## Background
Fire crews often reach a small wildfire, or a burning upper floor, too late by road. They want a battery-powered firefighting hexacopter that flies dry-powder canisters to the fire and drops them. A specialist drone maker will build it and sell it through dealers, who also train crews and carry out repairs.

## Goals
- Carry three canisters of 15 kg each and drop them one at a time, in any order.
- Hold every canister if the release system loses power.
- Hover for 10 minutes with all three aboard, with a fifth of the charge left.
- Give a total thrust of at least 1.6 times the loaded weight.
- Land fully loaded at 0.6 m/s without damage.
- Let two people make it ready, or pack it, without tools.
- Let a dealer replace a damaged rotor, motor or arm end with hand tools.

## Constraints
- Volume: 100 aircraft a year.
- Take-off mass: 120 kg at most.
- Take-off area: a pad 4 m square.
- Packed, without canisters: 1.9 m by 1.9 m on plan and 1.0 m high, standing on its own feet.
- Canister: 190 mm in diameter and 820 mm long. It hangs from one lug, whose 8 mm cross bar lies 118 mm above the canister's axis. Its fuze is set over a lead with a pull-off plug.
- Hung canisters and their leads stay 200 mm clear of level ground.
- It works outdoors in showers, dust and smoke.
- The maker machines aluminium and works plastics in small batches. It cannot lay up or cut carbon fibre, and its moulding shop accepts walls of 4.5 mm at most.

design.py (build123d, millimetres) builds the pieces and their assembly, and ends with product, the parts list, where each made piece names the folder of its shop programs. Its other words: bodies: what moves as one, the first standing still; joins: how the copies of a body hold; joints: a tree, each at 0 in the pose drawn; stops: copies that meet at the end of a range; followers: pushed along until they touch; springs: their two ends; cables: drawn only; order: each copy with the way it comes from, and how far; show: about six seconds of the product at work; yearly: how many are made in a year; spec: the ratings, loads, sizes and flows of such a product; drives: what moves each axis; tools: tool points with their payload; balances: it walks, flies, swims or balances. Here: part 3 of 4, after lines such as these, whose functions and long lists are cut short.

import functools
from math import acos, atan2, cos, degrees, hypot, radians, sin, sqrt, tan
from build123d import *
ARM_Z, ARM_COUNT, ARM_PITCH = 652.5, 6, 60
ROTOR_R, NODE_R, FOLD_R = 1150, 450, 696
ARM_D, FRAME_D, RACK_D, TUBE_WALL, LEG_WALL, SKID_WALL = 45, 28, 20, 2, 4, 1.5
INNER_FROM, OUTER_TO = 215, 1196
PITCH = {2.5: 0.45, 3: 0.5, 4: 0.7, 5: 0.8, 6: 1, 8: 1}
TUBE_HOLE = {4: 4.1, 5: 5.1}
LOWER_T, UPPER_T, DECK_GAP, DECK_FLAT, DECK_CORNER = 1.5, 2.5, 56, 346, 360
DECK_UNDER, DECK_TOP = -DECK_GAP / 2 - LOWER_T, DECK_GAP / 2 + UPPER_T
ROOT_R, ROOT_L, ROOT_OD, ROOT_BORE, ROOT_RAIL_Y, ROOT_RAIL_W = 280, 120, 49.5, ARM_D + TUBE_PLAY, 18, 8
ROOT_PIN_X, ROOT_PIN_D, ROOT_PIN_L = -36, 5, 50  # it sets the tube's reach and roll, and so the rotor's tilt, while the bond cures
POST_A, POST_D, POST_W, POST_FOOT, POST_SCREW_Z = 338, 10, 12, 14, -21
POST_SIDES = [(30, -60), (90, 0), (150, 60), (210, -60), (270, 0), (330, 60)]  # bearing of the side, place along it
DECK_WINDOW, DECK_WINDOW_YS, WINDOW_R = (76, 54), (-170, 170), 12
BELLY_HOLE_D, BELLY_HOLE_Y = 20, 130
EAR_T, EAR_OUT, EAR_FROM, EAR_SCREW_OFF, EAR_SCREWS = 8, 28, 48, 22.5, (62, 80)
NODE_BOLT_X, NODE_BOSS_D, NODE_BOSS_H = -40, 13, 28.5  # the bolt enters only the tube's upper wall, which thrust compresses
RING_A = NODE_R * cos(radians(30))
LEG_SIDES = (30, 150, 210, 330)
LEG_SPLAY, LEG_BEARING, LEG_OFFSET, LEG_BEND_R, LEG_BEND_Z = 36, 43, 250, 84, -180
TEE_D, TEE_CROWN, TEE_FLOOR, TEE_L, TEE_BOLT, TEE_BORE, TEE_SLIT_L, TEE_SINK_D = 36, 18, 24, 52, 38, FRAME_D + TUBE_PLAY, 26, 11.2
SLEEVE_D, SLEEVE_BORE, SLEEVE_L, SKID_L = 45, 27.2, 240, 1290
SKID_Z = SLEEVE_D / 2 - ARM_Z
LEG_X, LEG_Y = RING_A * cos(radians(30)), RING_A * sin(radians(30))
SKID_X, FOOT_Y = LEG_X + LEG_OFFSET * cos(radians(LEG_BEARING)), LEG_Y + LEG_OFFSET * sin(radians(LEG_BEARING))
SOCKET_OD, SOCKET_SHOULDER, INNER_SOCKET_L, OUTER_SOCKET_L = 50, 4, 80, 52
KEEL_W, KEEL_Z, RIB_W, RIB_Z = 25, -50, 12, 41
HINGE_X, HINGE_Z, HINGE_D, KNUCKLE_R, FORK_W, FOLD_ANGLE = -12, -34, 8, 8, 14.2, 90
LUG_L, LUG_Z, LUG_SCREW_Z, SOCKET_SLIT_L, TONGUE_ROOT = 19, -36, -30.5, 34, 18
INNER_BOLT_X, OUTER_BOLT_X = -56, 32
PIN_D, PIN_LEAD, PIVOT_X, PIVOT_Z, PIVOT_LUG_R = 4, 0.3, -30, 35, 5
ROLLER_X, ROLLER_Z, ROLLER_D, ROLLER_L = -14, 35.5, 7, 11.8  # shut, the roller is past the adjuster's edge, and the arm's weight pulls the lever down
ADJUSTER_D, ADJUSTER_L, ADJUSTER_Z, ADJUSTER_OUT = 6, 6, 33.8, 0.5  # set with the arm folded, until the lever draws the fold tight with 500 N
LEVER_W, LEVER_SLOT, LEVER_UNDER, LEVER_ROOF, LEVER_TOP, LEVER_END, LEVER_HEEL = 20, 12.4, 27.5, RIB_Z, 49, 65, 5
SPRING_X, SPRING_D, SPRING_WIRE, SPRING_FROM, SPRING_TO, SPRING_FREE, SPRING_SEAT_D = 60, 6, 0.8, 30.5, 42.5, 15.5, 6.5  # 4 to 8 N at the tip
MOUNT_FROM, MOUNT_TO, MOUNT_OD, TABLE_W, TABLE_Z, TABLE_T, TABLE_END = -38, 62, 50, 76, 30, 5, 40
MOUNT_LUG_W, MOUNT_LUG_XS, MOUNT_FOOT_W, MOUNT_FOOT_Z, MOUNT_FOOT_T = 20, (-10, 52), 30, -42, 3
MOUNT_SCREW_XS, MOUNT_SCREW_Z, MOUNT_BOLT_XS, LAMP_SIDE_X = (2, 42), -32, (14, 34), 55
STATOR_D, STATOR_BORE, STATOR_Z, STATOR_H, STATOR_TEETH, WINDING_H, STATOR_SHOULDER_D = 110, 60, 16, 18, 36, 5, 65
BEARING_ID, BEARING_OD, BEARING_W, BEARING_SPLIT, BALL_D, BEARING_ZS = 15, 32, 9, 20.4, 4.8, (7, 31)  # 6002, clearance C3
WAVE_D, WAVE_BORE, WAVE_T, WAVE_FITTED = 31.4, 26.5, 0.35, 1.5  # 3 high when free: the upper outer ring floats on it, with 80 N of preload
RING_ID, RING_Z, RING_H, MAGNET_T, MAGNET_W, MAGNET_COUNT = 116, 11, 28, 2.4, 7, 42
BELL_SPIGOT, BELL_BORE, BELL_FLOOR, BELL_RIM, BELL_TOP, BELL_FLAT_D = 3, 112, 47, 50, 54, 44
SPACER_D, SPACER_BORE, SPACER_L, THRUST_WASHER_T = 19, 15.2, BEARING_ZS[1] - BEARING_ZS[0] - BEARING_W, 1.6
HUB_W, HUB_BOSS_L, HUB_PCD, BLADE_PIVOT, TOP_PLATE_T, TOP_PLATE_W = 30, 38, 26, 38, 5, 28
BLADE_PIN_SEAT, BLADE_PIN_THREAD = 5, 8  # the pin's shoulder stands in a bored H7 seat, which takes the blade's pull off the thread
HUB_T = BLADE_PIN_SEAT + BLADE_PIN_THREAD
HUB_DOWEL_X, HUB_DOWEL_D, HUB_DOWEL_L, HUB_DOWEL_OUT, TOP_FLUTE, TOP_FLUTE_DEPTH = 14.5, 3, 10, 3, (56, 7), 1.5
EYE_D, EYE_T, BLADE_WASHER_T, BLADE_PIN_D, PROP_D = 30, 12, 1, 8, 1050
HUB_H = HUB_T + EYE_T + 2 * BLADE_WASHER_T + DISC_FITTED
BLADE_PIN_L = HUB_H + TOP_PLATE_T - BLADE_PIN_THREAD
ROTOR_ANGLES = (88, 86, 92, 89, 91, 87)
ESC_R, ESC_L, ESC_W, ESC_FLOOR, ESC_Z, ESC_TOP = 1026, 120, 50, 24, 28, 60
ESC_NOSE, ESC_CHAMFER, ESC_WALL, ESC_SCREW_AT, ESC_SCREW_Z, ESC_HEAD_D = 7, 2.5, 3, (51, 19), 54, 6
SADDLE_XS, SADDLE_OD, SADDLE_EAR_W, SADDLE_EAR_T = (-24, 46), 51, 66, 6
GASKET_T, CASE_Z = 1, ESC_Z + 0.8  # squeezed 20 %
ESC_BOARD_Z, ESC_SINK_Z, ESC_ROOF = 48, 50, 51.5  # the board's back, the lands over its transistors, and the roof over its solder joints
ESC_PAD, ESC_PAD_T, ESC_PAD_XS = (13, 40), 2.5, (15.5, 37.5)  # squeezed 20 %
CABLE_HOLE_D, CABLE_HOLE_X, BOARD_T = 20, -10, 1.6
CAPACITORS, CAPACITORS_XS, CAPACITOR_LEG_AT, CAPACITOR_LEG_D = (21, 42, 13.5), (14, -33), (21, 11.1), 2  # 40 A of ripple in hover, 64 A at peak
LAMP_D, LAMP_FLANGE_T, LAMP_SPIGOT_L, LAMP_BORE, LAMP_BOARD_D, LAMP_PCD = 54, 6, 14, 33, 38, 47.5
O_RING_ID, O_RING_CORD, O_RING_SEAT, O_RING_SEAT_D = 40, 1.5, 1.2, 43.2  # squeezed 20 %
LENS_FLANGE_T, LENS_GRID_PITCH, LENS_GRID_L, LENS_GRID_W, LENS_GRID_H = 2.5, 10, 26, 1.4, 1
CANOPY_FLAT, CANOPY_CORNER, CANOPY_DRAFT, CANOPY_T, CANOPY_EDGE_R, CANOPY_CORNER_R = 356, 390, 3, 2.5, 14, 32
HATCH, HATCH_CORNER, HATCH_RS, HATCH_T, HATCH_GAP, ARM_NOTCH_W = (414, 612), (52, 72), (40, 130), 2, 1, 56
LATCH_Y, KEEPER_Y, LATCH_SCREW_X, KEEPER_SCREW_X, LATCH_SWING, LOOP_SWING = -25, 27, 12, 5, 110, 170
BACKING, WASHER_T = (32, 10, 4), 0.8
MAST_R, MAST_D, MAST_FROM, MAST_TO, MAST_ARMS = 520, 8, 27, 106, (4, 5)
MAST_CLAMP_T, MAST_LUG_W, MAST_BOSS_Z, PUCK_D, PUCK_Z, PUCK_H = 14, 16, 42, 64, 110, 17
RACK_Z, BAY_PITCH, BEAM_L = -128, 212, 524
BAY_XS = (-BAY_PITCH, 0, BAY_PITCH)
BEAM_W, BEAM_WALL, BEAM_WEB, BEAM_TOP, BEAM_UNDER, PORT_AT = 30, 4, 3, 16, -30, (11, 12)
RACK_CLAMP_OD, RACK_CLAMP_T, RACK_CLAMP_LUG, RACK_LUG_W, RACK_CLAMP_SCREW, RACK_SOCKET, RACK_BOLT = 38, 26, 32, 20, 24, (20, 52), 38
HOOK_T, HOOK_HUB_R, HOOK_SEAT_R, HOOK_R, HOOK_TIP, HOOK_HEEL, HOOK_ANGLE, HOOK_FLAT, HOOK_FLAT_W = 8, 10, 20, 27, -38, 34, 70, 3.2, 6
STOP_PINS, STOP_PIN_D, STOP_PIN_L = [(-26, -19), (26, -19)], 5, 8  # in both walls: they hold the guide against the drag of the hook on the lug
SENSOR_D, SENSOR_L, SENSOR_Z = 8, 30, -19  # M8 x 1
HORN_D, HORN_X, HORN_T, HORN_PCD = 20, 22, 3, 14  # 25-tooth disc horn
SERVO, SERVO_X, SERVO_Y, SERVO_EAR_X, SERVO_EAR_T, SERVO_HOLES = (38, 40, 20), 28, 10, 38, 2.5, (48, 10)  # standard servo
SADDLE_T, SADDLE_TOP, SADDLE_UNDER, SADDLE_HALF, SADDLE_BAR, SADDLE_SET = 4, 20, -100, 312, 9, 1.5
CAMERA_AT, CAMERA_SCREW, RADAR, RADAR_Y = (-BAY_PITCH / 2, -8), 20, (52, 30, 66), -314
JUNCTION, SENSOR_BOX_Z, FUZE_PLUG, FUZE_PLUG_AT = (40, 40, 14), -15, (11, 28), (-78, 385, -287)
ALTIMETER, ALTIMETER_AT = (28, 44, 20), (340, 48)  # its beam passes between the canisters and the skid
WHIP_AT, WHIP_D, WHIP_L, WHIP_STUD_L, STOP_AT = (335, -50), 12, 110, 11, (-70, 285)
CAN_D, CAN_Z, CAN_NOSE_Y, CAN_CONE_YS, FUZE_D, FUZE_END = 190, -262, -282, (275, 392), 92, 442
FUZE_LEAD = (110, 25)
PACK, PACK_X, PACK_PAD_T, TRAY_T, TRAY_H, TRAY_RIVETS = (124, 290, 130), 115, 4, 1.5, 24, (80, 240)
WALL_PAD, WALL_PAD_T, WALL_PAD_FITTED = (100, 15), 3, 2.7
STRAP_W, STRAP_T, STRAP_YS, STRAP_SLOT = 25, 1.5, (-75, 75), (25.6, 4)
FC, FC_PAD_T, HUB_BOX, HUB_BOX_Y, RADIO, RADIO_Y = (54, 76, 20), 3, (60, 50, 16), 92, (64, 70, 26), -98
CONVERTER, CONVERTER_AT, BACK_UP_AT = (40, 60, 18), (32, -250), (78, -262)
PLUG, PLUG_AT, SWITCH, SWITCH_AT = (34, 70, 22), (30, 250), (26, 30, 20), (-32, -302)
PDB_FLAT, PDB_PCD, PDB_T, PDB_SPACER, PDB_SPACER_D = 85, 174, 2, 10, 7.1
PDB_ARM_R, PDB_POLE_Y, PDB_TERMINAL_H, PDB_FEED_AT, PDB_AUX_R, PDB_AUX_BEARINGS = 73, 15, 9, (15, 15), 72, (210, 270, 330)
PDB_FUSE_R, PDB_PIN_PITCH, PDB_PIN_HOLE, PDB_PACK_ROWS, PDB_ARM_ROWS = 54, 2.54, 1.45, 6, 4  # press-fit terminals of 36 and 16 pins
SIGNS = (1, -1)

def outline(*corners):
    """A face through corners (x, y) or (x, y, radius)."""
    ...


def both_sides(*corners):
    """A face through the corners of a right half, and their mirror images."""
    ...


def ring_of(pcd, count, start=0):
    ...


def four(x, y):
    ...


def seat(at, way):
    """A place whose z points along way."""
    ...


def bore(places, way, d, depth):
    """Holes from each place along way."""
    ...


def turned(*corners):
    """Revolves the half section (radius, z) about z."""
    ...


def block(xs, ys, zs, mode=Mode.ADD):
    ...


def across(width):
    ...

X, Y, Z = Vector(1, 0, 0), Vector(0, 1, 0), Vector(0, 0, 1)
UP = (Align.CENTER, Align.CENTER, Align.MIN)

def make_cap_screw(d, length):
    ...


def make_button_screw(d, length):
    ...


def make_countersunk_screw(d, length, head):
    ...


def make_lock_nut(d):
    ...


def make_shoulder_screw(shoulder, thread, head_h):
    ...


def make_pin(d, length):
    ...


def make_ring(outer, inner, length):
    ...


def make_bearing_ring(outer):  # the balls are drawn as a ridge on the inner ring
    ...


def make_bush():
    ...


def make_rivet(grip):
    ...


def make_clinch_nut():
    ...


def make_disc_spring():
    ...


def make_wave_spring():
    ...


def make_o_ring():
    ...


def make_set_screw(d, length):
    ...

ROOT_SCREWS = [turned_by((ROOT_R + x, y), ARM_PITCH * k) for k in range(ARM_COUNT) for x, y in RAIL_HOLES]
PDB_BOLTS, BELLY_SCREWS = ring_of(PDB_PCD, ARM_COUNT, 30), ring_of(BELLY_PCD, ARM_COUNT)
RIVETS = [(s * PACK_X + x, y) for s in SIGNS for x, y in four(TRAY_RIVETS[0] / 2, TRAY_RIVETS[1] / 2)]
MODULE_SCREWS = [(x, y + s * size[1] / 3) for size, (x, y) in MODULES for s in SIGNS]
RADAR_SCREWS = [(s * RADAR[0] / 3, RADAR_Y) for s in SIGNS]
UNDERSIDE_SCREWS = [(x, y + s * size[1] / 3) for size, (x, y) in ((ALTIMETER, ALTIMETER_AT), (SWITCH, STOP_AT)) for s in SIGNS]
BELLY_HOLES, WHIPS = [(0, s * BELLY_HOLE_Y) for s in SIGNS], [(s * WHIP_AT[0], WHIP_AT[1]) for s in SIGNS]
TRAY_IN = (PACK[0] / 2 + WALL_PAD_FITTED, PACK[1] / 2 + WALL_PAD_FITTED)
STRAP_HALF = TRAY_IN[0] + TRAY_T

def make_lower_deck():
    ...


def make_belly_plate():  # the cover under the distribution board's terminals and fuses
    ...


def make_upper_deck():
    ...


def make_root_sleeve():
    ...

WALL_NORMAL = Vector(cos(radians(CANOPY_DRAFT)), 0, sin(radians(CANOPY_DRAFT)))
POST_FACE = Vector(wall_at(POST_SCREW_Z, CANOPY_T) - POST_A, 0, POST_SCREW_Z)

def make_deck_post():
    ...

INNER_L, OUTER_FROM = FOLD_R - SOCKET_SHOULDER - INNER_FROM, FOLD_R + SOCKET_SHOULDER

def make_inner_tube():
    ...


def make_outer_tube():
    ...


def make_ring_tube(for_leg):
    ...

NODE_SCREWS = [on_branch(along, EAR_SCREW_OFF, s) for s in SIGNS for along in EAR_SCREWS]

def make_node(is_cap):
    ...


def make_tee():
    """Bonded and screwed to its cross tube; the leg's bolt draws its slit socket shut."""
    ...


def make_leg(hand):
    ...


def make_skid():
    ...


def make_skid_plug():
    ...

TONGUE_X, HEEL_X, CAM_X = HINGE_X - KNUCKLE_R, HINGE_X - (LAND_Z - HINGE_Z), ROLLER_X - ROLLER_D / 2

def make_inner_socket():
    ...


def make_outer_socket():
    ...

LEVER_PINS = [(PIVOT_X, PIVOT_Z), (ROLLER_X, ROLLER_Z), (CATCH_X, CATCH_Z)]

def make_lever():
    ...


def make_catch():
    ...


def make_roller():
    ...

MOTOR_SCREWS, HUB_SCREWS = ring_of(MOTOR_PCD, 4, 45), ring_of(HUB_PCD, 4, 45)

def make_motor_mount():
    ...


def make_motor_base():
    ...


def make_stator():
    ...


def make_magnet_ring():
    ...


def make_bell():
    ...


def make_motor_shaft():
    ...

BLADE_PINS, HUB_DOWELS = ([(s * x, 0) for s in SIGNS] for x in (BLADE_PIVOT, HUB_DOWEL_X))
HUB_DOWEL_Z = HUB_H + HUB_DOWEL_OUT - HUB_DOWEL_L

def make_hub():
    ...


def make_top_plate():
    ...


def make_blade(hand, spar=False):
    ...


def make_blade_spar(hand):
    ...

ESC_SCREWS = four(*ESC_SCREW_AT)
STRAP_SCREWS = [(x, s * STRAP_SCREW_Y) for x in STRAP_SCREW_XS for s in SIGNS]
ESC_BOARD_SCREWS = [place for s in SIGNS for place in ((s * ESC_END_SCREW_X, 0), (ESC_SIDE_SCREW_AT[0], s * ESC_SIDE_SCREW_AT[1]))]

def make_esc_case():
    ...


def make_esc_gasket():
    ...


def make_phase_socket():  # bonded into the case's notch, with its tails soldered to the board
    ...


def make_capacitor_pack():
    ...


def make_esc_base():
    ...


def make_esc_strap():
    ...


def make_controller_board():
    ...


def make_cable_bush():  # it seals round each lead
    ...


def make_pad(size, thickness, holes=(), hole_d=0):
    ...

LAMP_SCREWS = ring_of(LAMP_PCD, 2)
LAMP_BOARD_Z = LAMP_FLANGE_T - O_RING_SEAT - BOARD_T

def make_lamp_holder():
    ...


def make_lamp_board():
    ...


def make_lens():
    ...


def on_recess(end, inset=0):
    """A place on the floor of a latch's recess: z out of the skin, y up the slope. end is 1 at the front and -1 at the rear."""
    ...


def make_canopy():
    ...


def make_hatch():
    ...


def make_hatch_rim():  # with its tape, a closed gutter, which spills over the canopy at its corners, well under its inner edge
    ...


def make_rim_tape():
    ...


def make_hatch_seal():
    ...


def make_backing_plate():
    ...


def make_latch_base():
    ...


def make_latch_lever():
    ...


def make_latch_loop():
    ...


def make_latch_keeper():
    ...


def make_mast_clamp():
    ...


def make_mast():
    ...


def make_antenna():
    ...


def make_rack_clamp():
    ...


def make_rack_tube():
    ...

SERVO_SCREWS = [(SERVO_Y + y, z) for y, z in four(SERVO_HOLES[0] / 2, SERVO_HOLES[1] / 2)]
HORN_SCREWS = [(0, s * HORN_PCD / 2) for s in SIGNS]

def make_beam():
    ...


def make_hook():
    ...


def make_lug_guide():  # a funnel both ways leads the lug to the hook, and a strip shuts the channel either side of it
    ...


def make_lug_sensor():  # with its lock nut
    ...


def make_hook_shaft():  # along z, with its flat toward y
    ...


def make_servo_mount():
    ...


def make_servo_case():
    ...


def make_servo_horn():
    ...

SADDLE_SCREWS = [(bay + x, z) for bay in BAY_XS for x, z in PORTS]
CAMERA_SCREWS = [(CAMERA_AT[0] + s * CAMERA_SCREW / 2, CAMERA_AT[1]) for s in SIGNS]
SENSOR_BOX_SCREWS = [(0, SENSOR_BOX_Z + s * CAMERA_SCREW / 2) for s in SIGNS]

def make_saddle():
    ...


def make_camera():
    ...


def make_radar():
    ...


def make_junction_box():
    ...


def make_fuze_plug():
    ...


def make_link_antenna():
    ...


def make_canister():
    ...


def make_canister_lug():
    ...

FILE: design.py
def make_canister_fuze():
    r, (start, end) = FUZE_D / 2, CAN_CONE_YS
    with BuildPart() as fuze:
        revolve(outline((0, end - 18), (r + 7, end - 18), (r + 3, end + 8), (r - 2, end + 8), (r - 2, end + 14), (r, end + 14), (r, FUZE_END, 8), (12, FUZE_END), (12, FUZE_END + 5), (0, FUZE_END + 5)), Axis.Y)
        fin = outline((r, start + 30), (CAN_D / 2 - 8, start + 22), (CAN_D / 2 - 20, end - 4), (r, end + 6))
        for angle in (45, 135, 225, 315):
            extrude(fin.rotate(Axis.Y, angle), amount=2.5, both=True)
        add(make_canister(), mode=Mode.SUBTRACT)
        bore([(x, FUZE_END, z) for x, z in ring_of(FUZE_D - 26, 6)], -Y, 7, 2)
        with Locations([seat((x, FUZE_END - 2, z), Y) for x, z in ring_of(FUZE_D - 26, 6)]):
            add(make_button_screw(3, 6))
        drop, bend = FUZE_LEAD  # the setting lead hangs from the end, with its plug
        with BuildLine(Plane.YZ):
            FilletPolyline((FUZE_END, 0), (FUZE_END + bend + 8, 0), (FUZE_END + bend + 8, -drop), radius=bend)
        with BuildSketch(Plane.XZ.offset(-FUZE_END)):
            Circle(2.5)
        sweep()
        block(across(16), (FUZE_END + bend + 3, FUZE_END + bend + 13), (-drop - 24, -drop))
    return fuze.part


# ---------------------------------------------------------------- batteries and avionics
TRAY_BEND_R, TRAY_RELIEF = 1.5, 5


def make_tray():
    with BuildPart() as tray:
        for plane, half, other in ((Plane.XZ, TRAY_IN[0], TRAY_IN[1]), (Plane.YZ, TRAY_IN[1], TRAY_IN[0])):
            channel = both_sides((half + TRAY_T, 0, TRAY_BEND_R + TRAY_T), (half + TRAY_T, TRAY_H), (half, TRAY_H), (half, TRAY_T, TRAY_BEND_R))
            extrude(plane * channel, amount=other - TRAY_RELIEF, both=True)
        bore(four(TRAY_RIVETS[0] / 2, TRAY_RIVETS[1] / 2), Z, TUBE_HOLE[4], TRAY_T)
    return tray.part


def make_battery_pad():
    return make_pad((PACK[0] - 12, PACK[1] - 12), PACK_PAD_T, four(TRAY_RIVETS[0] / 2, TRAY_RIVETS[1] / 2), 10)


def make_pack():
    with BuildPart() as pack:
        Box(*PACK, align=UP)
        fillet(pack.edges(), 6)
        with BuildSketch(Plane.XY.offset(PACK[2])):  # carrying grip
            RectangleRounded(30, 90, 8)
        extrude(amount=8)
    return pack.part


PACK_Z = DECK_TOP + TRAY_T + PACK_PAD_T


def make_pack_strap():
    low, high = DECK_GAP / 2, PACK_Z + PACK[2]
    with BuildPart() as strap:
        with BuildSketch(Plane.XZ):
            add(both_sides((STRAP_HALF + STRAP_T, low - STRAP_T, STRAP_T), (STRAP_HALF + STRAP_T, high + STRAP_T, 8 + STRAP_T)))
            add(both_sides((STRAP_HALF, low), (STRAP_HALF, high, 8)), mode=Mode.SUBTRACT)
        extrude(amount=STRAP_W / 2, both=True)
        block(across(36), across(STRAP_W + 6), (high + STRAP_T, high + 8))  # cam buckle
    return strap.part


def make_distribution_board():
    with BuildPart() as board:
        with BuildSketch():
            RegularPolygon(PDB_FLAT, ARM_COUNT, major_radius=False, rotation=30)
            fillet(vertices(), 8)
            with Locations(PDB_BOLTS):
                Circle(2.15, mode=Mode.SUBTRACT)
            with Locations(four(*PDB_FEED_AT)), GridLocations(PDB_PIN_PITCH, PDB_PIN_PITCH, PDB_PACK_ROWS, PDB_PACK_ROWS):
                Circle(PDB_PIN_HOLE / 2, mode=Mode.SUBTRACT)
            with PolarLocations(0, ARM_COUNT), Locations([(r, s * PDB_POLE_Y) for r in (PDB_FUSE_R, PDB_ARM_R) for s in SIGNS]):
                with GridLocations(PDB_PIN_PITCH, PDB_PIN_PITCH, PDB_ARM_ROWS, PDB_ARM_ROWS):
                    Circle(PDB_PIN_HOLE / 2, mode=Mode.SUBTRACT)
        extrude(amount=PDB_T)
    return board.part


def make_module(size, screwed=True, fan=0):
    with BuildPart() as module:
        with BuildSketch():
            RectangleRounded(*size[:2], 4)
        extrude(amount=size[2])
        chamfer(module.edges().group_by(Axis.Z)[-1], 1.5)
        if screwed:
            bore([(0, s * size[1] / 3, 0) for s in SIGNS], Z, 3, 6)
        if fan:
            with BuildSketch(Plane.XY.offset(size[2])):
                RectangleRounded(fan, fan, 3)
                Circle(fan / 2 - 1.5, mode=Mode.SUBTRACT)
                Circle(fan / 5)
                with PolarLocations(fan / 3, 7):
                    Rectangle(fan / 3, 1.5, rotation=30)
            extrude(amount=10)
    return module.part


def make_toggle_switch():
    with BuildPart() as switch:
        add(make_module(SWITCH))
        top = SWITCH[2]
        turned((0, top), (6, top), (6, top + 6), (2, top + 6), (3, top + 20, 2), (0, top + 20))
    return switch.part


def make_stop_button():
    with BuildPart() as switch:
        add(make_module(SWITCH))
        top = SWITCH[2]
        turned((0, top), (8, top), (8, top + 8), (14, top + 8), (14, top + 16, 4), (0, top + 16))
    return switch.part


def make_grommet():
    r = BELLY_HOLE_D / 2
    with BuildPart() as grommet:
        turned((r - 2.5, -2), (r - 0.5, -2), (r + 0.8, 0), (r, 0), (r, LOWER_T), (r + 2.5, LOWER_T), (r + 2.5, LOWER_T + 2), (r - 2.5, LOWER_T + 2))
    return grommet.part


def make_window_edging():
    with BuildPart() as edging:
        for z, high, grown in ((-1.5, 1.5, 0.6), (0, UPPER_T, 0), (UPPER_T, 1.5, 3)):
            with BuildSketch(Plane.XY.offset(z)):
                RectangleRounded(*(size + 2 * grown for size in DECK_WINDOW), WINDOW_R + grown)
                RectangleRounded(*(size - 4 for size in DECK_WINDOW), WINDOW_R - 2, mode=Mode.SUBTRACT)
            extrude(amount=high)
    return edging.part


def make_tube_bush():
    r, inside = ARM_D / 2, ARM_D / 2 - TUBE_WALL
    with BuildPart() as bush:
        turned((inside - 2, 3, 2), (r, 3, 1), (r, 0), (inside + 0.2, 0), (inside + 0.2, -8), (inside - 1, -10), (inside - 2, -10))
    return bush.part


# ---------------------------------------------------------------- places
BODY = Pos(0, 0, ARM_Z)
ARMS = [BODY * Rot(0, 0, ARM_PITCH * k) for k in range(ARM_COUNT)]
NODES = [arm * Pos(NODE_R, 0, 0) for arm in ARMS]
FOLDS = [arm * Pos(FOLD_R, 0, 0) for arm in ARMS]
ESCS = [arm * Pos(ESC_R, 0, 0) for arm in ARMS]
PODS = [arm * Pos(ROTOR_R, 0, 0) for arm in ARMS]
LAMPS = [pod * Pos(MOUNT_TO, 0, 0) * Rot(0, 90, 0) for pod in PODS]
MOTORS = [pod * Pos(0, 0, TABLE_Z) for pod in PODS]
ROTORS = [motor * Rot(0, 0, angle) for motor, angle in zip(MOTORS, ROTOR_ANGLES)]
HUBS = [rotor * Pos(0, 0, BELL_TOP) for rotor in ROTORS]
BLADES = [[hub * Rot(0, 0, angle) * Pos(BLADE_PIVOT, 0, HUB_T + BLADE_WASHER_T + EYE_T / 2) for angle in (0, 180)] for hub in HUBS]
MASTS = [ARMS[k] * Pos(MAST_R, 0, 0) for k in MAST_ARMS]
SIDES = {bearing: BODY * Rot(0, 0, bearing) * Pos(RING_A, 0, 0) * Rot(0, 0, 90) for bearing in range(30, 360, ARM_PITCH)}
POST_PLACES = [BODY * Rot(0, 0, bearing) * Pos(POST_A, along, 0) for bearing, along in POST_SIDES]
CORNERS = [(1, 1), (-1, 1), (-1, -1), (1, -1)]  # the legs, in the order of LEG_SIDES
LEGS = [BODY * Pos(i * LEG_X, j * LEG_Y, 0) * Rot(0, 0, degrees(atan2(j * sin(radians(LEG_BEARING)), i * cos(radians(LEG_BEARING))))) for i, j in CORNERS]
TEES = [SIDES[bearing] for bearing in LEG_SIDES] + [BODY * Pos(i * SKID_X, j * FOOT_Y, SKID_Z) * Rot(180, 0, 0) * Rot(0, 0, 90 * j) for i, j in CORNERS]
SKID_ENDS = [BODY * seat((i * SKID_X, j * SKID_L / 2, SKID_Z), j * Y) for i, j in CORNERS]
RACK = BODY * Pos(0, 0, RACK_Z)
RACK_CLAMPS = [RACK * Pos(i * LEG_X, j * LEG_Y, 0) * Rot(0, 0, 90 - 90 * i) for i, j in CORNERS]
BAYS = [RACK * Pos(x, 0, 0) for x in BAY_XS]
DRIVES = [bay * Plane.YZ.location for bay in BAYS]
CANS = [BODY * Pos(x, 0, CAN_Z) for x in BAY_XS]
FRONT = RACK * Plane.XZ.offset(BEAM_L / 2).location
REAR = Rot(0, 0, 180) * FRONT
DECK = BODY * Pos(0, 0, DECK_TOP)
LATCHES = [BODY * on_recess(end) for end in SIGNS]
PDB_Z = DECK_TOP - PDB_SPACER
FLIP = Rot(180, 0, 0)
WALL_PADS = [Rot(0, 0, turn + half) * Pos(along, reach, 0) * Rot(90, 0, 0) for half in (0, 180)
             for turn, reach, along in ((0, TRAY_IN[1], 0), *((90, TRAY_IN[0], y) for y in STRAP_YS))]

if __name__ == "__main__":
    cap, button, nut = functools.cache(make_cap_screw), functools.cache(make_button_screw), functools.cache(make_lock_nut)
    washer = make_ring(9, 4.3, WASHER_T)

    def copies(piece, places, *within):
        """A copy at each place, or at each of the places within it."""
        return [piece.moved(place * inner) for place in places for inner in within or [Location()]]

    assembly = Compound(children=[
        BODY * Pos(0, 0, DECK_UNDER) * make_lower_deck(),  # Lower deck-1
        BODY * Pos(0, 0, DECK_GAP / 2) * make_upper_deck(),  # Upper deck-1
        *copies(make_root_sleeve(), ARMS, Pos(ROOT_R, 0, 0)),  # Root sleeve
        *copies(button(4, 8), [BODY * Pos(0, 0, DECK_UNDER) * FLIP, DECK], *[Pos(x, y, 0) for x, y in ROOT_SCREWS]),  # Root screw
        *copies(make_deck_post(), POST_PLACES),  # Deck post
        *copies(button(4, 8), POST_PLACES, Pos(0, 0, DECK_UNDER) * FLIP, Pos(0, 0, DECK_TOP)),  # Post screw
        *copies(make_inner_tube(), ARMS, Pos(INNER_FROM, 0, 0)),  # Inner tube
        *copies(make_tube_bush(), ARMS, seat((INNER_FROM, 0, 0), -X)),  # Tube bush
        *copies(make_pin(ROOT_PIN_D, ROOT_PIN_L), ARMS, seat((ROOT_R + ROOT_PIN_X, -ROOT_PIN_L / 2, 0), Y)),  # Root pin
        *copies(make_node(False), NODES, FLIP),  # Node base
        *copies(make_node(True), NODES),  # Node cap
        *copies(button(4, 16), NODES, *[Pos(x, y, EAR_T) for x, y in NODE_SCREWS]),  # Node screw
        *copies(button(4, 8), NODES, Pos(NODE_BOLT_X, 0, NODE_BOSS_H)),  # Node bolt
        *copies(make_ring_tube(False), [SIDES[90], SIDES[270]]),  # Ring tube
        *copies(make_ring_tube(True), [SIDES[bearing] for bearing in LEG_SIDES]),  # Leg ring tube

        *copies(make_tee(), TEES),  # Tee
        *copies(make_countersunk_screw(5, 40, TEE_SINK_D), TEES, Pos(0, 0, TEE_CROWN)),  # Tee screw
        *copies(button(5, 45), TEES, seat((-TEE_D / 2, 0, -TEE_BOLT), -X)),  # Leg bolt
        *copies(nut(5), TEES, seat((TEE_D / 2, 0, -TEE_BOLT), X)),  # Leg nut
        *copies(make_leg(1), LEGS[::2]),  # Right-hand leg
        *copies(make_leg(-1), LEGS[1::2]),  # Left-hand leg
        *copies(make_skid(), [BODY * Pos(s * SKID_X, 0, SKID_Z) * Rot(0, 0, 90) for s in SIGNS]),  # Skid
        *copies(make_ring(SLEEVE_D, SLEEVE_BORE, SLEEVE_L), SKID_ENDS, Pos(0, 0, -SLEEVE_L)),  # Skid sleeve
        *copies(make_skid_plug(), SKID_ENDS),  # Skid plug

        *copies(make_inner_socket(), FOLDS),  # Inner socket
        *copies(make_outer_socket(), FOLDS),  # Outer socket

        *copies(cap(4, 25), FOLDS, *[seat((x, -KEEL_W / 2, LUG_SCREW_Z), -Y) for x in (LUG_L / 2 - INNER_SOCKET_L, OUTER_SOCKET_L - LUG_L / 2)]),  # Socket screw
        *copies(button(5, 60), FOLDS, *[seat((x, -SOCKET_OD / 2, 0), -Y) for x in (INNER_BOLT_X, OUTER_BOLT_X)]),  # Socket bolt
        *copies(nut(5), FOLDS, *[seat((x, SOCKET_OD / 2, 0), Y) for x in (INNER_BOLT_X, OUTER_BOLT_X)]),  # Socket nut
        *copies(make_bush(), FOLDS, *[seat((HINGE_X, s * RIB_W / 2, HINGE_Z), s * Y) for s in SIGNS]),  # Hinge bush
        *copies(make_shoulder_screw(KEEL_W, 11, 5.5), FOLDS, seat((HINGE_X, -KEEL_W / 2, HINGE_Z), -Y)),  # Hinge pin
        *copies(nut(6), FOLDS, seat((HINGE_X, KEEL_W / 2, HINGE_Z), Y)),  # Hinge nut
        *copies(make_lever(), FOLDS),  # Lock lever
        *copies(make_pin(PIN_D, LEVER_W), FOLDS, *[seat((x, -LEVER_W / 2, z), Y) for x, z in LEVER_PINS]),  # Lever pin
        *copies(make_roller(), FOLDS, seat((ROLLER_X, -ROLLER_L / 2, ROLLER_Z), Y)),  # Lock roller
        *copies(make_set_screw(ADJUSTER_D, ADJUSTER_L), FOLDS, seat((CAM_X - ADJUSTER_L, 0, ADJUSTER_Z), -X)),  # Lock adjuster
        *copies(make_catch(), FOLDS),  # Lever catch
        *copies(make_ring(SPRING_D, SPRING_D - 2 * SPRING_WIRE, SPRING_TO - SPRING_FROM), FOLDS, Pos(SPRING_X, 0, SPRING_FROM)),  # Catch spring
        *copies(make_outer_tube(), ARMS, Pos(OUTER_FROM, 0, 0)),  # Outer tube

        *copies(make_motor_mount(), PODS),  # Motor mount
        *copies(cap(5, 20), PODS, *[seat((x, -MOUNT_LUG_W / 2, MOUNT_SCREW_Z), -Y) for x in MOUNT_SCREW_XS]),  # Mount screw
        *copies(button(5, 60), PODS, *[seat((x, -MOUNT_OD / 2, 0), -Y) for x in MOUNT_BOLT_XS]),  # Mount bolt
        *copies(nut(5), PODS, *[seat((x, MOUNT_OD / 2, 0), Y) for x in MOUNT_BOLT_XS]),  # Mount nut
        *copies(make_motor_base(), MOTORS),  # Motor base
        *copies(cap(4, 12), MOTORS, *[Pos(x, y, -TABLE_T) * FLIP for x, y in MOTOR_SCREWS]),  # Motor screw
        *copies(make_stator(), MOTORS, Pos(0, 0, STATOR_Z)),  # Stator
        *copies(make_bearing_ring(True), MOTORS, *[Pos(0, 0, z) for z in BEARING_ZS]),  # Bearing outer ring
        *copies(make_bearing_ring(False), ROTORS, *[Pos(0, 0, z) for z in BEARING_ZS]),  # Bearing inner ring
        *copies(make_ring(SPACER_D, SPACER_BORE, SPACER_L), ROTORS, Pos(0, 0, BEARING_ZS[0] + BEARING_W)),  # Bearing spacer
        *copies(make_wave_spring(), MOTORS, Pos(0, 0, BEARING_ZS[1] - WAVE_FITTED)),  # Bearing wave spring
        *copies(make_motor_shaft(), ROTORS),  # Motor shaft
        *copies(make_ring(18, 6.4, THRUST_WASHER_T), ROTORS, Pos(0, 0, BEARING_ZS[0] - THRUST_WASHER_T)),  # Thrust washer
        *copies(button(6, 12), ROTORS, Pos(0, 0, BEARING_ZS[0] - THRUST_WASHER_T) * FLIP),  # Shaft screw
        *copies(make_magnet_ring(), ROTORS, Pos(0, 0, RING_Z)),  # Magnet ring
        *copies(make_bell(), ROTORS),  # Motor bell
        *copies(make_hub(), HUBS),  # Propeller hub
        *copies(make_pin(HUB_DOWEL_D, HUB_DOWEL_L), HUBS, *[Pos(x, y, HUB_DOWEL_Z) for x, y in HUB_DOWELS]),  # Hub dowel
        *copies(make_top_plate(), HUBS, Pos(0, 0, HUB_H)),  # Hub top plate
        *copies(button(4, 45), HUBS, *[Pos(x, y, HUB_H + TOP_PLATE_T) for x, y in HUB_SCREWS]),  # Hub screw
        *copies(make_shoulder_screw(BLADE_PIN_L, BLADE_PIN_THREAD, 4), HUBS, *[Pos(x, y, HUB_H + TOP_PLATE_T) for x, y in BLADE_PINS]),  # Blade pin
        *copies(make_ring(EYE_D, BLADE_PIN_D + 0.3, BLADE_WASHER_T), sum(BLADES, []), Pos(0, 0, -EYE_T / 2 - BLADE_WASHER_T), Pos(0, 0, EYE_T / 2)),  # Blade washer
        *copies(make_disc_spring(), sum(BLADES, []), Pos(0, 0, EYE_T / 2 + BLADE_WASHER_T)),  # Blade disc spring
        *copies(make_blade(1), sum(BLADES[::2], [])),  # CCW blade
        *copies(make_blade(-1), sum(BLADES[1::2], [])),  # CW blade
        *copies(make_blade_spar(1), sum(BLADES[::2], [])),  # CCW blade spar
        *copies(make_blade_spar(-1), sum(BLADES[1::2], [])),  # CW blade spar

        *copies(make_esc_case(), ESCS),  # Controller case
        *copies(make_esc_gasket(), ESCS, Pos(0, 0, ESC_Z)),  # Controller gasket
        *copies(make_phase_socket(), ESCS, Pos(ESC_L / 2, 0, CASE_Z)),  # Phase socket
        *copies(make_esc_base(), ESCS),  # Controller base
        *copies(make_esc_strap(), ESCS, FLIP),  # Controller strap
        *copies(make_controller_board(), ESCS, Pos(0, 0, ESC_BOARD_Z) * FLIP),  # Controller board
        *copies(make_pad(ESC_PAD, ESC_PAD_T), ESCS, *[Pos(x, 0, ESC_SINK_Z - ESC_PAD_T) for x in ESC_PAD_XS]),  # Thermal pad
        *copies(cap(3, 5), ESCS, *[Pos(x, y, ESC_BOARD_Z - BOARD_T) * FLIP for x, y in ESC_BOARD_SCREWS]),  # Board screw
        *copies(cap(3, 30), ESCS, *[Pos(x, y, ESC_SCREW_Z) for x, y in ESC_SCREWS]),  # Case screw
        *copies(cap(3, 12), ESCS, *[Pos(x, y, SADDLE_EAR_T) for x, y in STRAP_SCREWS]),  # Strap screw
        *copies(make_cable_bush(), ESCS, Pos(CABLE_HOLE_X, 0, 0)),  # Cable bush
        *copies(make_capacitor_pack(), ESCS, *[Pos(x, 0, ESC_Z) * Rot(0, 0, turn) for x, turn in zip(CAPACITORS_XS, (0, 180))]),  # Capacitor pack
        *copies(make_lamp_holder(), LAMPS),  # Lamp holder
        *copies(button(3, 8), PODS, *[seat((LAMP_SIDE_X, s * MOUNT_OD / 2, 0), s * Y) for s in SIGNS]),  # Holder screw
        *copies(make_lamp_board(), LAMPS, Pos(0, 0, LAMP_BOARD_Z)),  # Lamp board
        *copies(make_o_ring(), LAMPS, Pos(0, 0, LAMP_FLANGE_T - O_RING_SEAT / 2)),  # Lamp O-ring
        *copies(make_lens(), LAMPS, Pos(0, 0, LAMP_FLANGE_T)),  # Lamp lens
        *copies(cap(2.5, 8), LAMPS, *[Pos(x, y, LAMP_FLANGE_T + LENS_FLANGE_T) for x, y in LAMP_SCREWS]),  # Lens screw

        *copies(make_mast_clamp(), MASTS),  # Mast clamp
        *copies(cap(4, 16), MASTS, seat((0, -MAST_LUG_W / 2, LUG_SCREW_Z - 1), -Y)),  # Mast screw
        *copies(make_mast(), MASTS, Pos(0, 0, MAST_FROM)),  # Mast
        *copies(make_antenna(), MASTS, Pos(0, 0, PUCK_Z)),  # Satellite antenna

        *copies(make_rack_clamp(), RACK_CLAMPS),  # Rack clamp
        *copies(cap(6, 20), RACK_CLAMPS, seat((RACK_CLAMP_SCREW, -RACK_LUG_W / 2, 0), -Y)),  # Rack screw
        *copies(button(4, 35), RACK_CLAMPS, Pos(-RACK_BOLT, 0, RACK_CLAMP_T / 2)),  # Rack bolt
        *copies(nut(4), RACK_CLAMPS, Pos(-RACK_BOLT, 0, -RACK_CLAMP_T / 2) * FLIP),  # Rack nut
        *copies(make_rack_tube(), [RACK], *[Pos(0, s * LEG_Y, 0) for s in SIGNS]),  # Rack tube
        *copies(make_beam(), BAYS),  # Release beam
        *copies(button(4, 35), [RACK], *[Pos(0, s * LEG_Y, BEAM_TOP) for s in SIGNS]),  # Beam bolt
        *copies(nut(4), [RACK], *[Pos(0, s * LEG_Y, -RACK_D / 2) * FLIP for s in SIGNS]),  # Beam nut
        *copies(make_saddle(), [FRONT, FRONT * Pos(0, 0, -BEAM_L - SADDLE_T)]),  # Saddle
        *copies(button(4, 12), [FRONT, REAR], *[Pos(x, z, SADDLE_T + WASHER_T) for x, z in SADDLE_SCREWS]),  # Saddle screw
        *copies(washer, [FRONT, REAR], *[Pos(x, z, SADDLE_T) for x, z in SADDLE_SCREWS]),  # Saddle washer
        *copies(make_bush(), BAYS, *[seat((s * BEAM_W / 2, 0, 0), s * X) for s in SIGNS]),  # Hook bush
        *copies(make_pin(STOP_PIN_D, STOP_PIN_L), BAYS, *[seat((s * BEAM_W / 2, y, z), -s * X) for s in SIGNS for y, z in STOP_PINS]),  # Stop pin
        *copies(make_hook(), BAYS),  # Release hook
        *copies(make_lug_guide(), BAYS),  # Lug guide
        *copies(make_lug_sensor(), BAYS, seat((BEAM_WALL - BEAM_W / 2, 0, SENSOR_Z), -X)),  # Lug sensor
        *copies(make_hook_shaft(), DRIVES),  # Hook shaft
        *copies(make_set_screw(4, 6), BAYS, Pos(0, 0, HOOK_FLAT + 6)),  # Hook set screw
        *copies(button(3, 6), DRIVES, *[Pos(x, y, HORN_X - HORN_T) * FLIP for x, y in HORN_SCREWS]),  # Horn screw
        *copies(make_servo_horn(), DRIVES),  # Servo output
        *copies(make_servo_case(), DRIVES),  # Servo case
        *copies(make_servo_mount(), DRIVES, Pos(SERVO_Y, 0, BEAM_W / 2)),  # Servo mount
        *copies(cap(3, 30), DRIVES, *[Pos(y, z, SERVO_EAR_X + SERVO_EAR_T) for y, z in SERVO_SCREWS]),  # Servo screw
        FRONT * Pos(*CAMERA_AT, SADDLE_T) * make_camera(),  # Camera-1
        BODY * Pos(0, RADAR_Y, DECK_UNDER) * FLIP * make_radar(),  # Radar-1
        *copies(button(3, 8), [FRONT], *[Pos(x, z, 0) * FLIP for x, z in CAMERA_SCREWS]),  # Camera screw
        *copies(button(3, 6), [BODY], *[Pos(x, y, -DECK_GAP / 2) for x, y in RADAR_SCREWS]),  # Radar screw
        *copies(make_junction_box(), [REAR], Pos(-CAMERA_AT[0], CAMERA_AT[1], SADDLE_T), Pos(0, SENSOR_BOX_Z, SADDLE_T) * Rot(0, 0, 90)),  # Junction box
        *copies(button(3, 8), [REAR], *[Pos(-x, z, 0) * FLIP for x, z in CAMERA_SCREWS + SENSOR_BOX_SCREWS]),  # Junction screw
        *copies(make_fuze_plug(), [BODY * Pos(x, 0, 0) for x in BAY_XS], Pos(*FUZE_PLUG_AT)),  # Fuze plug
        BODY * Pos(*ALTIMETER_AT, DECK_UNDER) * FLIP * make_module(ALTIMETER),  # Altimeter-1
        BODY * Pos(*STOP_AT, DECK_UNDER) * FLIP * make_stop_button(),  # Stop button-1
        *copies(button(3, 6), [BODY], *[Pos(x, y, -DECK_GAP / 2) for x, y in UNDERSIDE_SCREWS]),  # Underside screw
        *copies(make_link_antenna(), [BODY], *[Pos(x, y, DECK_UNDER) for x, y in WHIPS]),  # Link antenna
        *copies(nut(6), [BODY], *[Pos(x, y, -DECK_GAP / 2) for x, y in WHIPS]),  # Antenna nut
        *copies(make_canister(), CANS),  # Canister
        *copies(make_canister_lug(), CANS),  # Canister lug
        *copies(make_canister_fuze(), CANS),  # Canister fuze

        BODY * Pos(0, 0, DECK_UNDER - LOWER_T) * make_belly_plate(),  # Belly plate-1
        *copies(make_clinch_nut(), [BODY], *[Pos(x, y, -DECK_GAP / 2) for x, y in BELLY_SCREWS]),  # Belly nut
        *copies(button(4, 6), [BODY], *[Pos(x, y, DECK_UNDER - LOWER_T) * FLIP for x, y in BELLY_SCREWS]),  # Belly screw
        BODY * Pos(0, 0, PDB_Z) * FLIP * make_distribution_board(),  # Distribution board-1
        *copies(make_ring(PDB_SPACER_D, 4, PDB_SPACER), [DECK], *[Pos(x, y, 0) * FLIP for x, y in PDB_BOLTS]),  # Board spacer
        *copies(button(4, 8), [BODY], *[Pos(x, y, PDB_Z - PDB_T) * FLIP for x, y in PDB_BOLTS]),  # Board bolt
        *copies(make_grommet(), [BODY], *[Pos(x, y, DECK_UNDER) for x, y in BELLY_HOLES]),  # Grommet
        *copies(make_window_edging(), [BODY], *[Pos(0, y, DECK_GAP / 2) for y in DECK_WINDOW_YS]),  # Window edging
        *copies(make_tray(), [DECK], *[Pos(s * PACK_X, 0, 0) for s in SIGNS]),  # Battery tray
        *copies(make_rivet(TRAY_T + UPPER_T), [DECK], *[Pos(x, y, TRAY_T) for x, y in RIVETS]),  # Tray rivet
        *copies(make_battery_pad(), [DECK], *[Pos(s * PACK_X, 0, TRAY_T) for s in SIGNS]),  # Battery pad
        *copies(make_pad(WALL_PAD, WALL_PAD_T), [DECK * Pos(s * PACK_X, 0, TRAY_H - WALL_PAD[1] / 2) for s in SIGNS], *WALL_PADS),  # Tray wall pad
        *copies(make_pack(), [BODY], *[Pos(s * PACK_X, 0, PACK_Z) for s in SIGNS]),  # Battery
        *copies(make_pack_strap(), [BODY], *[Pos(s * PACK_X, y, 0) for s in SIGNS for y in STRAP_YS]),  # Battery strap
        DECK * make_pad((FC[0] - 8, FC[1] - 8), FC_PAD_T),  # Damping pad-1
        DECK * Pos(0, 0, FC_PAD_T) * make_module(FC, screwed=False),  # Flight controller-1
        DECK * Pos(0, HUB_BOX_Y, 0) * make_module(HUB_BOX),  # Bus hub-1
        DECK * Pos(0, RADIO_Y, 0) * make_module(RADIO, fan=40),  # Radio-1
        DECK * Pos(*CONVERTER_AT, 0) * make_module(CONVERTER),  # Avionics converter-1
        DECK * Pos(-CONVERTER_AT[0], CONVERTER_AT[1], 0) * make_module(CONVERTER),  # Servo converter-1
        DECK * Pos(*BACK_UP_AT, 0) * make_module(CONVERTER),  # Back-up converter-1
        *copies(make_module(PLUG), [DECK], *[Pos(s * PLUG_AT[0], PLUG_AT[1], 0) for s in SIGNS]),  # Battery plug
        *copies(button(3, 8), [DECK], *[Pos(x, y, -UPPER_T) * FLIP for x, y in MODULE_SCREWS]),  # Module screw
        DECK * Pos(*SWITCH_AT, 0) * make_toggle_switch(),  # Release switch-1

        BODY * make_canopy(),  # Canopy-1
        *copies(button(4, 10), POST_PLACES, seat(POST_FACE + WALL_NORMAL * (CANOPY_T + WASHER_T), WALL_NORMAL)),  # Canopy screw
        *copies(washer, POST_PLACES, seat(POST_FACE + WALL_NORMAL * CANOPY_T, WALL_NORMAL)),  # Canopy washer
        BODY * make_rim_tape(),  # Rim tape-1
        BODY * make_hatch_rim(),  # Hatch rim-1
        BODY * make_hatch_seal(),  # Hatch seal-1
        BODY * make_hatch(),  # Hatch-1
        *copies(make_backing_plate(), [place * Pos(0, y, -t - BACKING[2]) for y, t in ((LATCH_Y, CANOPY_T), (KEEPER_Y, HATCH_T)) for place in LATCHES]),  # Backing plate
        *copies(make_latch_base(), LATCHES),  # Latch base
        *copies(make_latch_lever(), LATCHES),  # Latch lever
        *copies(make_latch_loop(), LATCHES),  # Latch loop
        *copies(make_latch_keeper(), LATCHES),  # Latch keeper
        *copies(button(3, 8), LATCHES, *[Pos(s * LATCH_SCREW_X, LATCH_Y, 1) for s in SIGNS]),  # Latch screw
        *copies(button(3, 8), LATCHES, *[Pos(s * KEEPER_SCREW_X, KEEPER_Y, 1) for s in SIGNS]),  # Keeper screw
    ])


# ---------------------------------------------------------------- product
def of(name, k=0, per=1):
    """The copies of a piece that belong to the k-th arm, bay or corner."""
    return [f"{name}-{k * per + n + 1}" for n in range(per)]


def one(name, k=0, per=1, n=0):
    return of(name, k, per)[n]


def at(place, *point):
    return [round(v, 3) for v in (place * Pos(*point)).position]


def way(place, *vector):
    return [round(v, 6) for v in (place * Pos(*vector)).position - place.position]


def made(folder, material, finish, **more):
    return {"folder": folder, "material": material, "finish": finish, **more}


def unit(name, finish, grams, material="ABS", **more):
    return {"bought": name, "finish": finish, "material": material, "grams": grams, **more}


def thread(d, start, end, male=False):
    return {"male": male, "d": d, "pitch": PITCH[d], "from": list(start), "to": list(end)}


def module(name, size, finish, grams):
    return unit(name, finish, grams, threads=[thread(3, (0, s * size[1] / 3, 0), (0, s * size[1] / 3, 6)) for s in SIGNS])


AL, HARD_AL, LAMINATE, STAINLESS = "aluminium 6061-T6", "aluminium 7075-T6", "phenolic laminate", "stainless steel 304"
BLACK, POWDER, CARBON, RED = "#101114 anodised", "#101114 paint", "#17181c plastic", "#d80f1f paint"
MOTOR, CANISTER = "frameless outrunner motor 11118, 95 rpm/V, 52 V 5000 W", "dry-powder extinguishing canister 15 kg with fuze"
SERVO_NAME, LATCH = "metal-geared servo 40 x 20, 8.4 V 4 Nm, with disc horn", "over-centre toggle latch 45 mm, stainless"
BUSH = unit("flanged plain bush 8 x 10 x 5.5, bronze with PTFE lining", "bronze", 2, "phosphor bronze")
# Screws in tapped holes have a nylon locking patch, and through bolts a nylon-insert nut
HARDWARE = {
    "ISO4762 M4x25": ["Socket screw"], "ISO4762 M5x20": ["Mount screw"], "ISO4762 M4x12": ["Motor screw"], "ISO4762 M3x5": ["Board screw"], "ISO4762 M3x12": ["Strap screw"],
    "ISO4762 M2.5x8": ["Lens screw"], "ISO4762 M4x16": ["Mast screw"], "ISO4762 M6x20": ["Rack screw"], "ISO4762 M3x30": ["Servo screw", "Case screw"],
    "ISO7380 M3x6": ["Horn screw", "Radar screw", "Underside screw"], "ISO7380 M3x8": ["Holder screw", "Camera screw", "Junction screw", "Module screw", "Latch screw", "Keeper screw"],
    "ISO7380 M4x6": ["Belly screw"], "ISO7380 M4x8": ["Root screw", "Post screw", "Node bolt", "Board bolt"], "ISO7380 M4x10": ["Canopy screw"], "ISO7380 M4x12": ["Saddle screw"],
    "ISO7380 M4x16": ["Node screw"], "ISO7380 M4x35": ["Rack bolt", "Beam bolt"], "ISO7380 M4x45": ["Hub screw"], "ISO10642 M5x40": ["Tee screw"],
    "ISO7380 M5x45": ["Leg bolt"], "ISO7380 M5x60": ["Socket bolt", "Mount bolt"], "ISO7380 M6x12": ["Shaft screw"], "ISO4026 M4x6": ["Hook set screw"], "ISO4026 M6x6": ["Lock adjuster"],
    "ISO10511 M4": ["Rack nut", "Beam nut"], "ISO7040 M5": ["Leg nut", "Socket nut", "Mount nut"], "ISO7040 M6": ["Hinge nut", "Antenna nut"],
    "CLINCH M4": ["Belly nut"], "STANDOFF M4x10": ["Board spacer"], "ISO7089 M4": ["Saddle washer", "Canopy washer"], "ISO2338 3x10": ["Hub dowel"],
    "ISO2338 4x20": ["Lever pin"], "ISO2338 5x8": ["Stop pin"], "ISO2338 5x50": ["Root pin"], "BEARING 6002": ["Bearing outer ring", "Bearing inner ring"]}
CAMERA_THREADS = [thread(3, (s * CAMERA_SCREW / 2, 0, 0), (s * CAMERA_SCREW / 2, 0, 5.5)) for s in SIGNS]

pieces = {
    "Lower deck": made("lower_deck", AL, BLACK), "Upper deck": made("upper_deck", AL, BLACK), "Belly plate": made("belly_plate", AL, BLACK),
    "Root sleeve": made("root_sleeve", AL, BLACK), "Deck post": made("deck_post", AL, BLACK),
    "Tube bush": unit("soft open end bush for tube 45 x 2", "black rubber", 4, "TPE"),
    "Inner tube": made("inner_tube", AL, BLACK), "Outer tube": made("outer_tube", AL, BLACK),
    "Ring tube": made("ring_tube", AL, BLACK), "Leg ring tube": made("leg_ring_tube", AL, BLACK),
    "Node base": made("node_base", "aluminium A356", POWDER), "Node cap": made("node_cap", "aluminium A356", POWDER),
    "Tee": made("tee", AL, BLACK), "Skid": made("skid", HARD_AL, BLACK),
    "Right-hand leg": made("right_hand_leg", AL, BLACK), "Left-hand leg": made("left_hand_leg", AL, BLACK),
    "Skid sleeve": made("skid_sleeve", "foam", "#b8101e rubber"), "Skid plug": unit("soft end plug for tube 28 x 1.5", "black rubber", 4, "TPE"),
    "Inner socket": made("inner_socket", AL, BLACK), "Outer socket": made("outer_socket", AL, BLACK),
    "Lock lever": made("lock_lever", AL, BLACK), "Lever catch": made("lever_catch", AL, BLACK),
    "Lock roller": made("lock_roller", "stainless steel 420", "stainless steel"), "Catch spring": made("catch_spring", STAINLESS, "stainless steel"),
    "Hinge bush": BUSH, "Hook bush": BUSH,
    "Hinge pin": unit("shoulder screw 8 x 25, M6, ISO 7379", "stainless steel", 17, STAINLESS, threads=[thread(6, (0, 0, -KEEL_W), (0, 0, -KEEL_W - 11), True)]),
    "Blade pin": unit("low-head shoulder screw 8 x 25, thread M6 x 8, class 12.9, zinc flake", "zinc steel", 15, "alloy steel 42CrMo4",
                      threads=[thread(6, (0, 0, -BLADE_PIN_L), (0, 0, -BLADE_PIN_L - BLADE_PIN_THREAD), True)]),
    "Motor mount": made("motor_mount", AL, BLACK), "Motor base": made("motor_base", AL, BLACK), "Motor bell": made("motor_bell", AL, BLACK),
    "Motor shaft": made("motor_shaft", "stainless steel 303", "stainless steel"), "Bearing spacer": made("bearing_spacer", AL, "aluminium"),
    "Thrust washer": unit("large washer 6.4 x 18 x 1.6, ISO 7093, stainless", "stainless steel", 2.8, STAINLESS),
    "Bearing wave spring": unit("wave spring washer 26.5 x 31.4 x 0.35, free height 3", "blackened steel", 0.6, "spring steel", flexible=True),
    "Stator": unit(MOTOR, "copper", 620, "electrical steel M270-35A"), "Magnet ring": unit(MOTOR, POWDER, 270, "mild steel S235"),
    "Propeller hub": made("propeller_hub", AL, BLACK), "Hub top plate": made("hub_top_plate", AL, BLACK),
    "Blade washer": made("blade_washer", "acetal (POM)", "grey plastic"),
    "Blade disc spring": unit("disc spring 20 x 8.2 x 0.7, free height 1.35, stainless", "stainless steel", 1.4, "stainless spring steel 301"),
    "CCW blade": made("ccw_blade", "PPS-GF40", CARBON), "CW blade": made("cw_blade", "PPS-GF40", CARBON),
    "CCW blade spar": made("ccw_blade_spar", "PPS-GF40", CARBON), "CW blade spar": made("cw_blade_spar", "PPS-GF40", CARBON),
    "Controller case": made("controller_case", AL, BLACK), "Controller base": made("controller_base", AL, BLACK), "Controller strap": made("controller_strap", AL, BLACK),
    "Controller board": made("controller_board", "FR4", "green"), "Thermal pad": unit("self-adhesive soft thermal gap pad 13 x 40 x 2.5, 6 W/mK, 5 kV", "grey rubber", 4, "silicone"),
    "Controller gasket": made("controller_gasket", "silicone", "black rubber"), "Cable bush": unit("rubber sealing bush 20 mm, for four leads", "black rubber", 3, "rubber EPDM"),
    "Phase socket": unit("sealed three-pole socket with 5.5 mm bullet contacts and tails, 150 A", "black plastic", 12, "PA6"),
    "Capacitor pack": unit("capacitor pack 8 x 100 uF 80 V, hybrid polymer, 32 A ripple, with leads", "black plastic", 20),
    "Lamp holder": made("lamp_holder", AL, BLACK), "Lamp board": made("lamp_board", "FR4", "white"),
    "Lamp O-ring": {"bought": "ORING 40x1.5", "finish": "black rubber", "material": "rubber EPDM"}, "Lamp lens": made("lamp_lens", "PC", "#e4e8ee plastic"),
    "Mast clamp": made("mast_clamp", AL, BLACK), "Mast": made("mast", HARD_AL, BLACK),
    "Satellite antenna": unit("GNSS receiver and compass puck, CAN, 5 V 0.5 W", "white plastic", 45),
    "Rack clamp": made("rack_clamp", AL, BLACK), "Rack tube": made("rack_tube", HARD_AL, BLACK), "Release beam": made("release_beam", AL, BLACK),
    "Saddle": made("saddle", LAMINATE, CARBON), "Release hook": made("release_hook", HARD_AL, BLACK), "Lug guide": made("lug_guide", "PA12", "black plastic"),
    "Lug sensor": unit("inductive sensor M8 x 1, range 3 mm, 12 V 0.1 W", "stainless steel", 12, STAINLESS, threads=[thread(SENSOR_D, (0, 0, 0), (0, 0, BEAM_WALL), True)]),
    "Junction box": unit("sealed three-way junction box, 12 V", "black plastic", 25, threads=CAMERA_THREADS), "Fuze plug": unit("pull-off plug for a fuze's lead", "black plastic", 4),
    "Hook shaft": made("hook_shaft", "stainless steel 303", "stainless steel"), "Servo mount": made("servo_mount", AL, BLACK),
    "Servo case": unit(SERVO_NAME, "black plastic", 72),
    "Servo output": unit(SERVO_NAME, "aluminium", 6, AL, threads=[thread(3, (x, y, HORN_X), (x, y, HORN_X + HORN_T)) for x, y in HORN_SCREWS]),
    "Camera": unit("pilot's camera 12 V 2 W", "black plastic", 45, threads=CAMERA_THREADS),
    "Radar": unit("forward-looking obstacle radar, CAN, 12 V 2 W", "#26282c plastic", 90, threads=[thread(3, (s * RADAR[0] / 3, 0, 0), (s * RADAR[0] / 3, 0, 6)) for s in SIGNS]),
    "Altimeter": module("77 GHz radar altimeter, 8 degree beam, CAN, 12 V 2 W", ALTIMETER, "#26282c plastic", 35),
    "Stop button": module("latching mushroom stop button in housing, twist to release, 28 V 1 A", SWITCH, "red plastic", 30),
    "Link antenna": unit("2.4 GHz dipole antenna with M6 stud and coaxial lead", "black plastic", 18, threads=[thread(6, (0, 0, 0), (0, 0, WHIP_STUD_L), True)]),
    "Canister": unit(CANISTER, RED, 14500, "HDPE", prop=True), "Canister lug": unit(CANISTER, POWDER, 60, "mild steel S235", prop=True),
    "Canister fuze": unit(CANISTER, "black plastic", 440, prop=True),
    "Distribution board": made("distribution_board", "FR4", "green"),
    "Grommet": unit("rubber grommet 15 x 20 x 1.5", "black rubber", 2, "rubber EPDM"),
    "Window edging": unit("rubber grommet strip for 2.5 mm sheet, 240 long", "black rubber", 5, "rubber EPDM"),
    "Battery tray": made("battery_tray", "aluminium 5052-H32", "aluminium"), "Battery pad": made("battery_pad", "foam", "black rubber"),
    "Tray wall pad": unit("self-adhesive foam tape 15 x 3, 100 long", "black rubber", 1, "foam"),
    "Tray rivet": {"bought": "RIVET 4x4", "finish": "aluminium", "material": "aluminium 5052-H32"},
    "Battery": unit("lithium-polymer battery 14S 51.8 V 40 Ah in a hard case, with protection board, fuse and thermistor", "dark grey plastic", 10000),
    "Battery strap": unit("webbing strap 25 mm with cam buckle", "black fabric", 35, "fabric"),
    "Battery plug": module("anti-spark battery plug pair 350 A, 500 A peak", PLUG, "yellow plastic", 110),
    "Release switch": module("toggle switch in housing, 28 V 15 A", SWITCH, "black plastic", 30),
    "Damping pad": unit("self-adhesive damping foam pad 46 x 68 x 3", "grey rubber", 2, "foam"),
    "Flight controller": unit("flight controller, three IMUs and two barometers, two supply inputs, 12 V 5 W", "dark grey paint", 95, AL),
    "Bus hub": module("CAN, PWM and servo hub, each port isolated and current-limited, with 5 V regulator, 12 V 1 W", HUB_BOX, "black plastic", 50),
    "Radio": module("data and video radio with fan and two antenna sockets, 12 V 10 W", RADIO, "black plastic", 130),
    "Avionics converter": module("fused DC converter 100 V to 12 V 5 A", CONVERTER, "black paint", 60),
    "Back-up converter": module("fused DC converter 100 V to 12 V 5 A", CONVERTER, "black paint", 60),
    "Servo converter": module("fused DC converter 100 V to 8.4 V 15 A", CONVERTER, "black paint", 70),
    "Canopy": made("canopy", "ABS", RED), "Hatch": made("hatch", "ABS", RED), "Hatch rim": made("hatch_rim", "ABS", "black plastic"),
    "Rim tape": unit("double-sided acrylic foam tape 9 x 1.6", "grey rubber", 18, "foam"),
    "Hatch seal": unit("self-adhesive soft foam sealing tape 9 x 3", "black rubber", 6, "foam"), "Backing plate": made("backing_plate", AL, "aluminium"),
    "Latch base": unit(LATCH, "stainless steel", 6, STAINLESS), "Latch lever": unit(LATCH, "stainless steel", 9, STAINLESS),
    "Latch loop": unit(LATCH, "stainless steel", 3, "stainless spring steel 301"),
    "Latch keeper": unit("keeper for toggle latch, stainless", "stainless steel", 2, STAINLESS),
    **{name: {"bought": size, "finish": "blackened steel" if name == "Hub screw" else "stainless steel"} for size, names in HARDWARE.items() for name in names}}

bodies, joins, joints, stops, followers, springs, drives, cables = {"frame": []}, [], [], [], [], [], [], []


def put(copies, come_from=None, travel=0, **more):
    step = {"put": [copies] if isinstance(copies, str) else copies, **more}
    return {**step, "from": list(come_from), "travel": travel} if come_from else step

def group(name, steps, come_from, travel):
    return [{"group": name, "steps": steps}, put("@" + name, come_from, travel)]


def lead(d, finish, *points):
    """A cable through points (body, place, x, y, z), or (body, place, x, y, z, heading) where it must run a set way."""
    spots = [Vector(at(p[1], *p[2:5])) for p in points]
    runs = [(b - a).normalized() for a, b in zip(spots, spots[1:])]
    ways = [(a + b).normalized() for a, b in zip(runs[:1] + runs, runs + runs[-1:])]
    cables.append({"d": d, "finish": finish, "through": [[p[0], list(s), way(p[1], *p[5]) if len(p) > 5 else [round(v, 4) for v in w]] for p, s, w in zip(points, spots, ways)]})


def fixed(d, finish, *points):
    lead(d, finish, *[("frame", BODY, *p) for p in points])


ABOVE, BELOW = (0, 0, 1), (0, 0, -1)


def blades(k, part="blade"):
    return of(("CW " if k % 2 else "CCW ") + part, k // 2, 2)
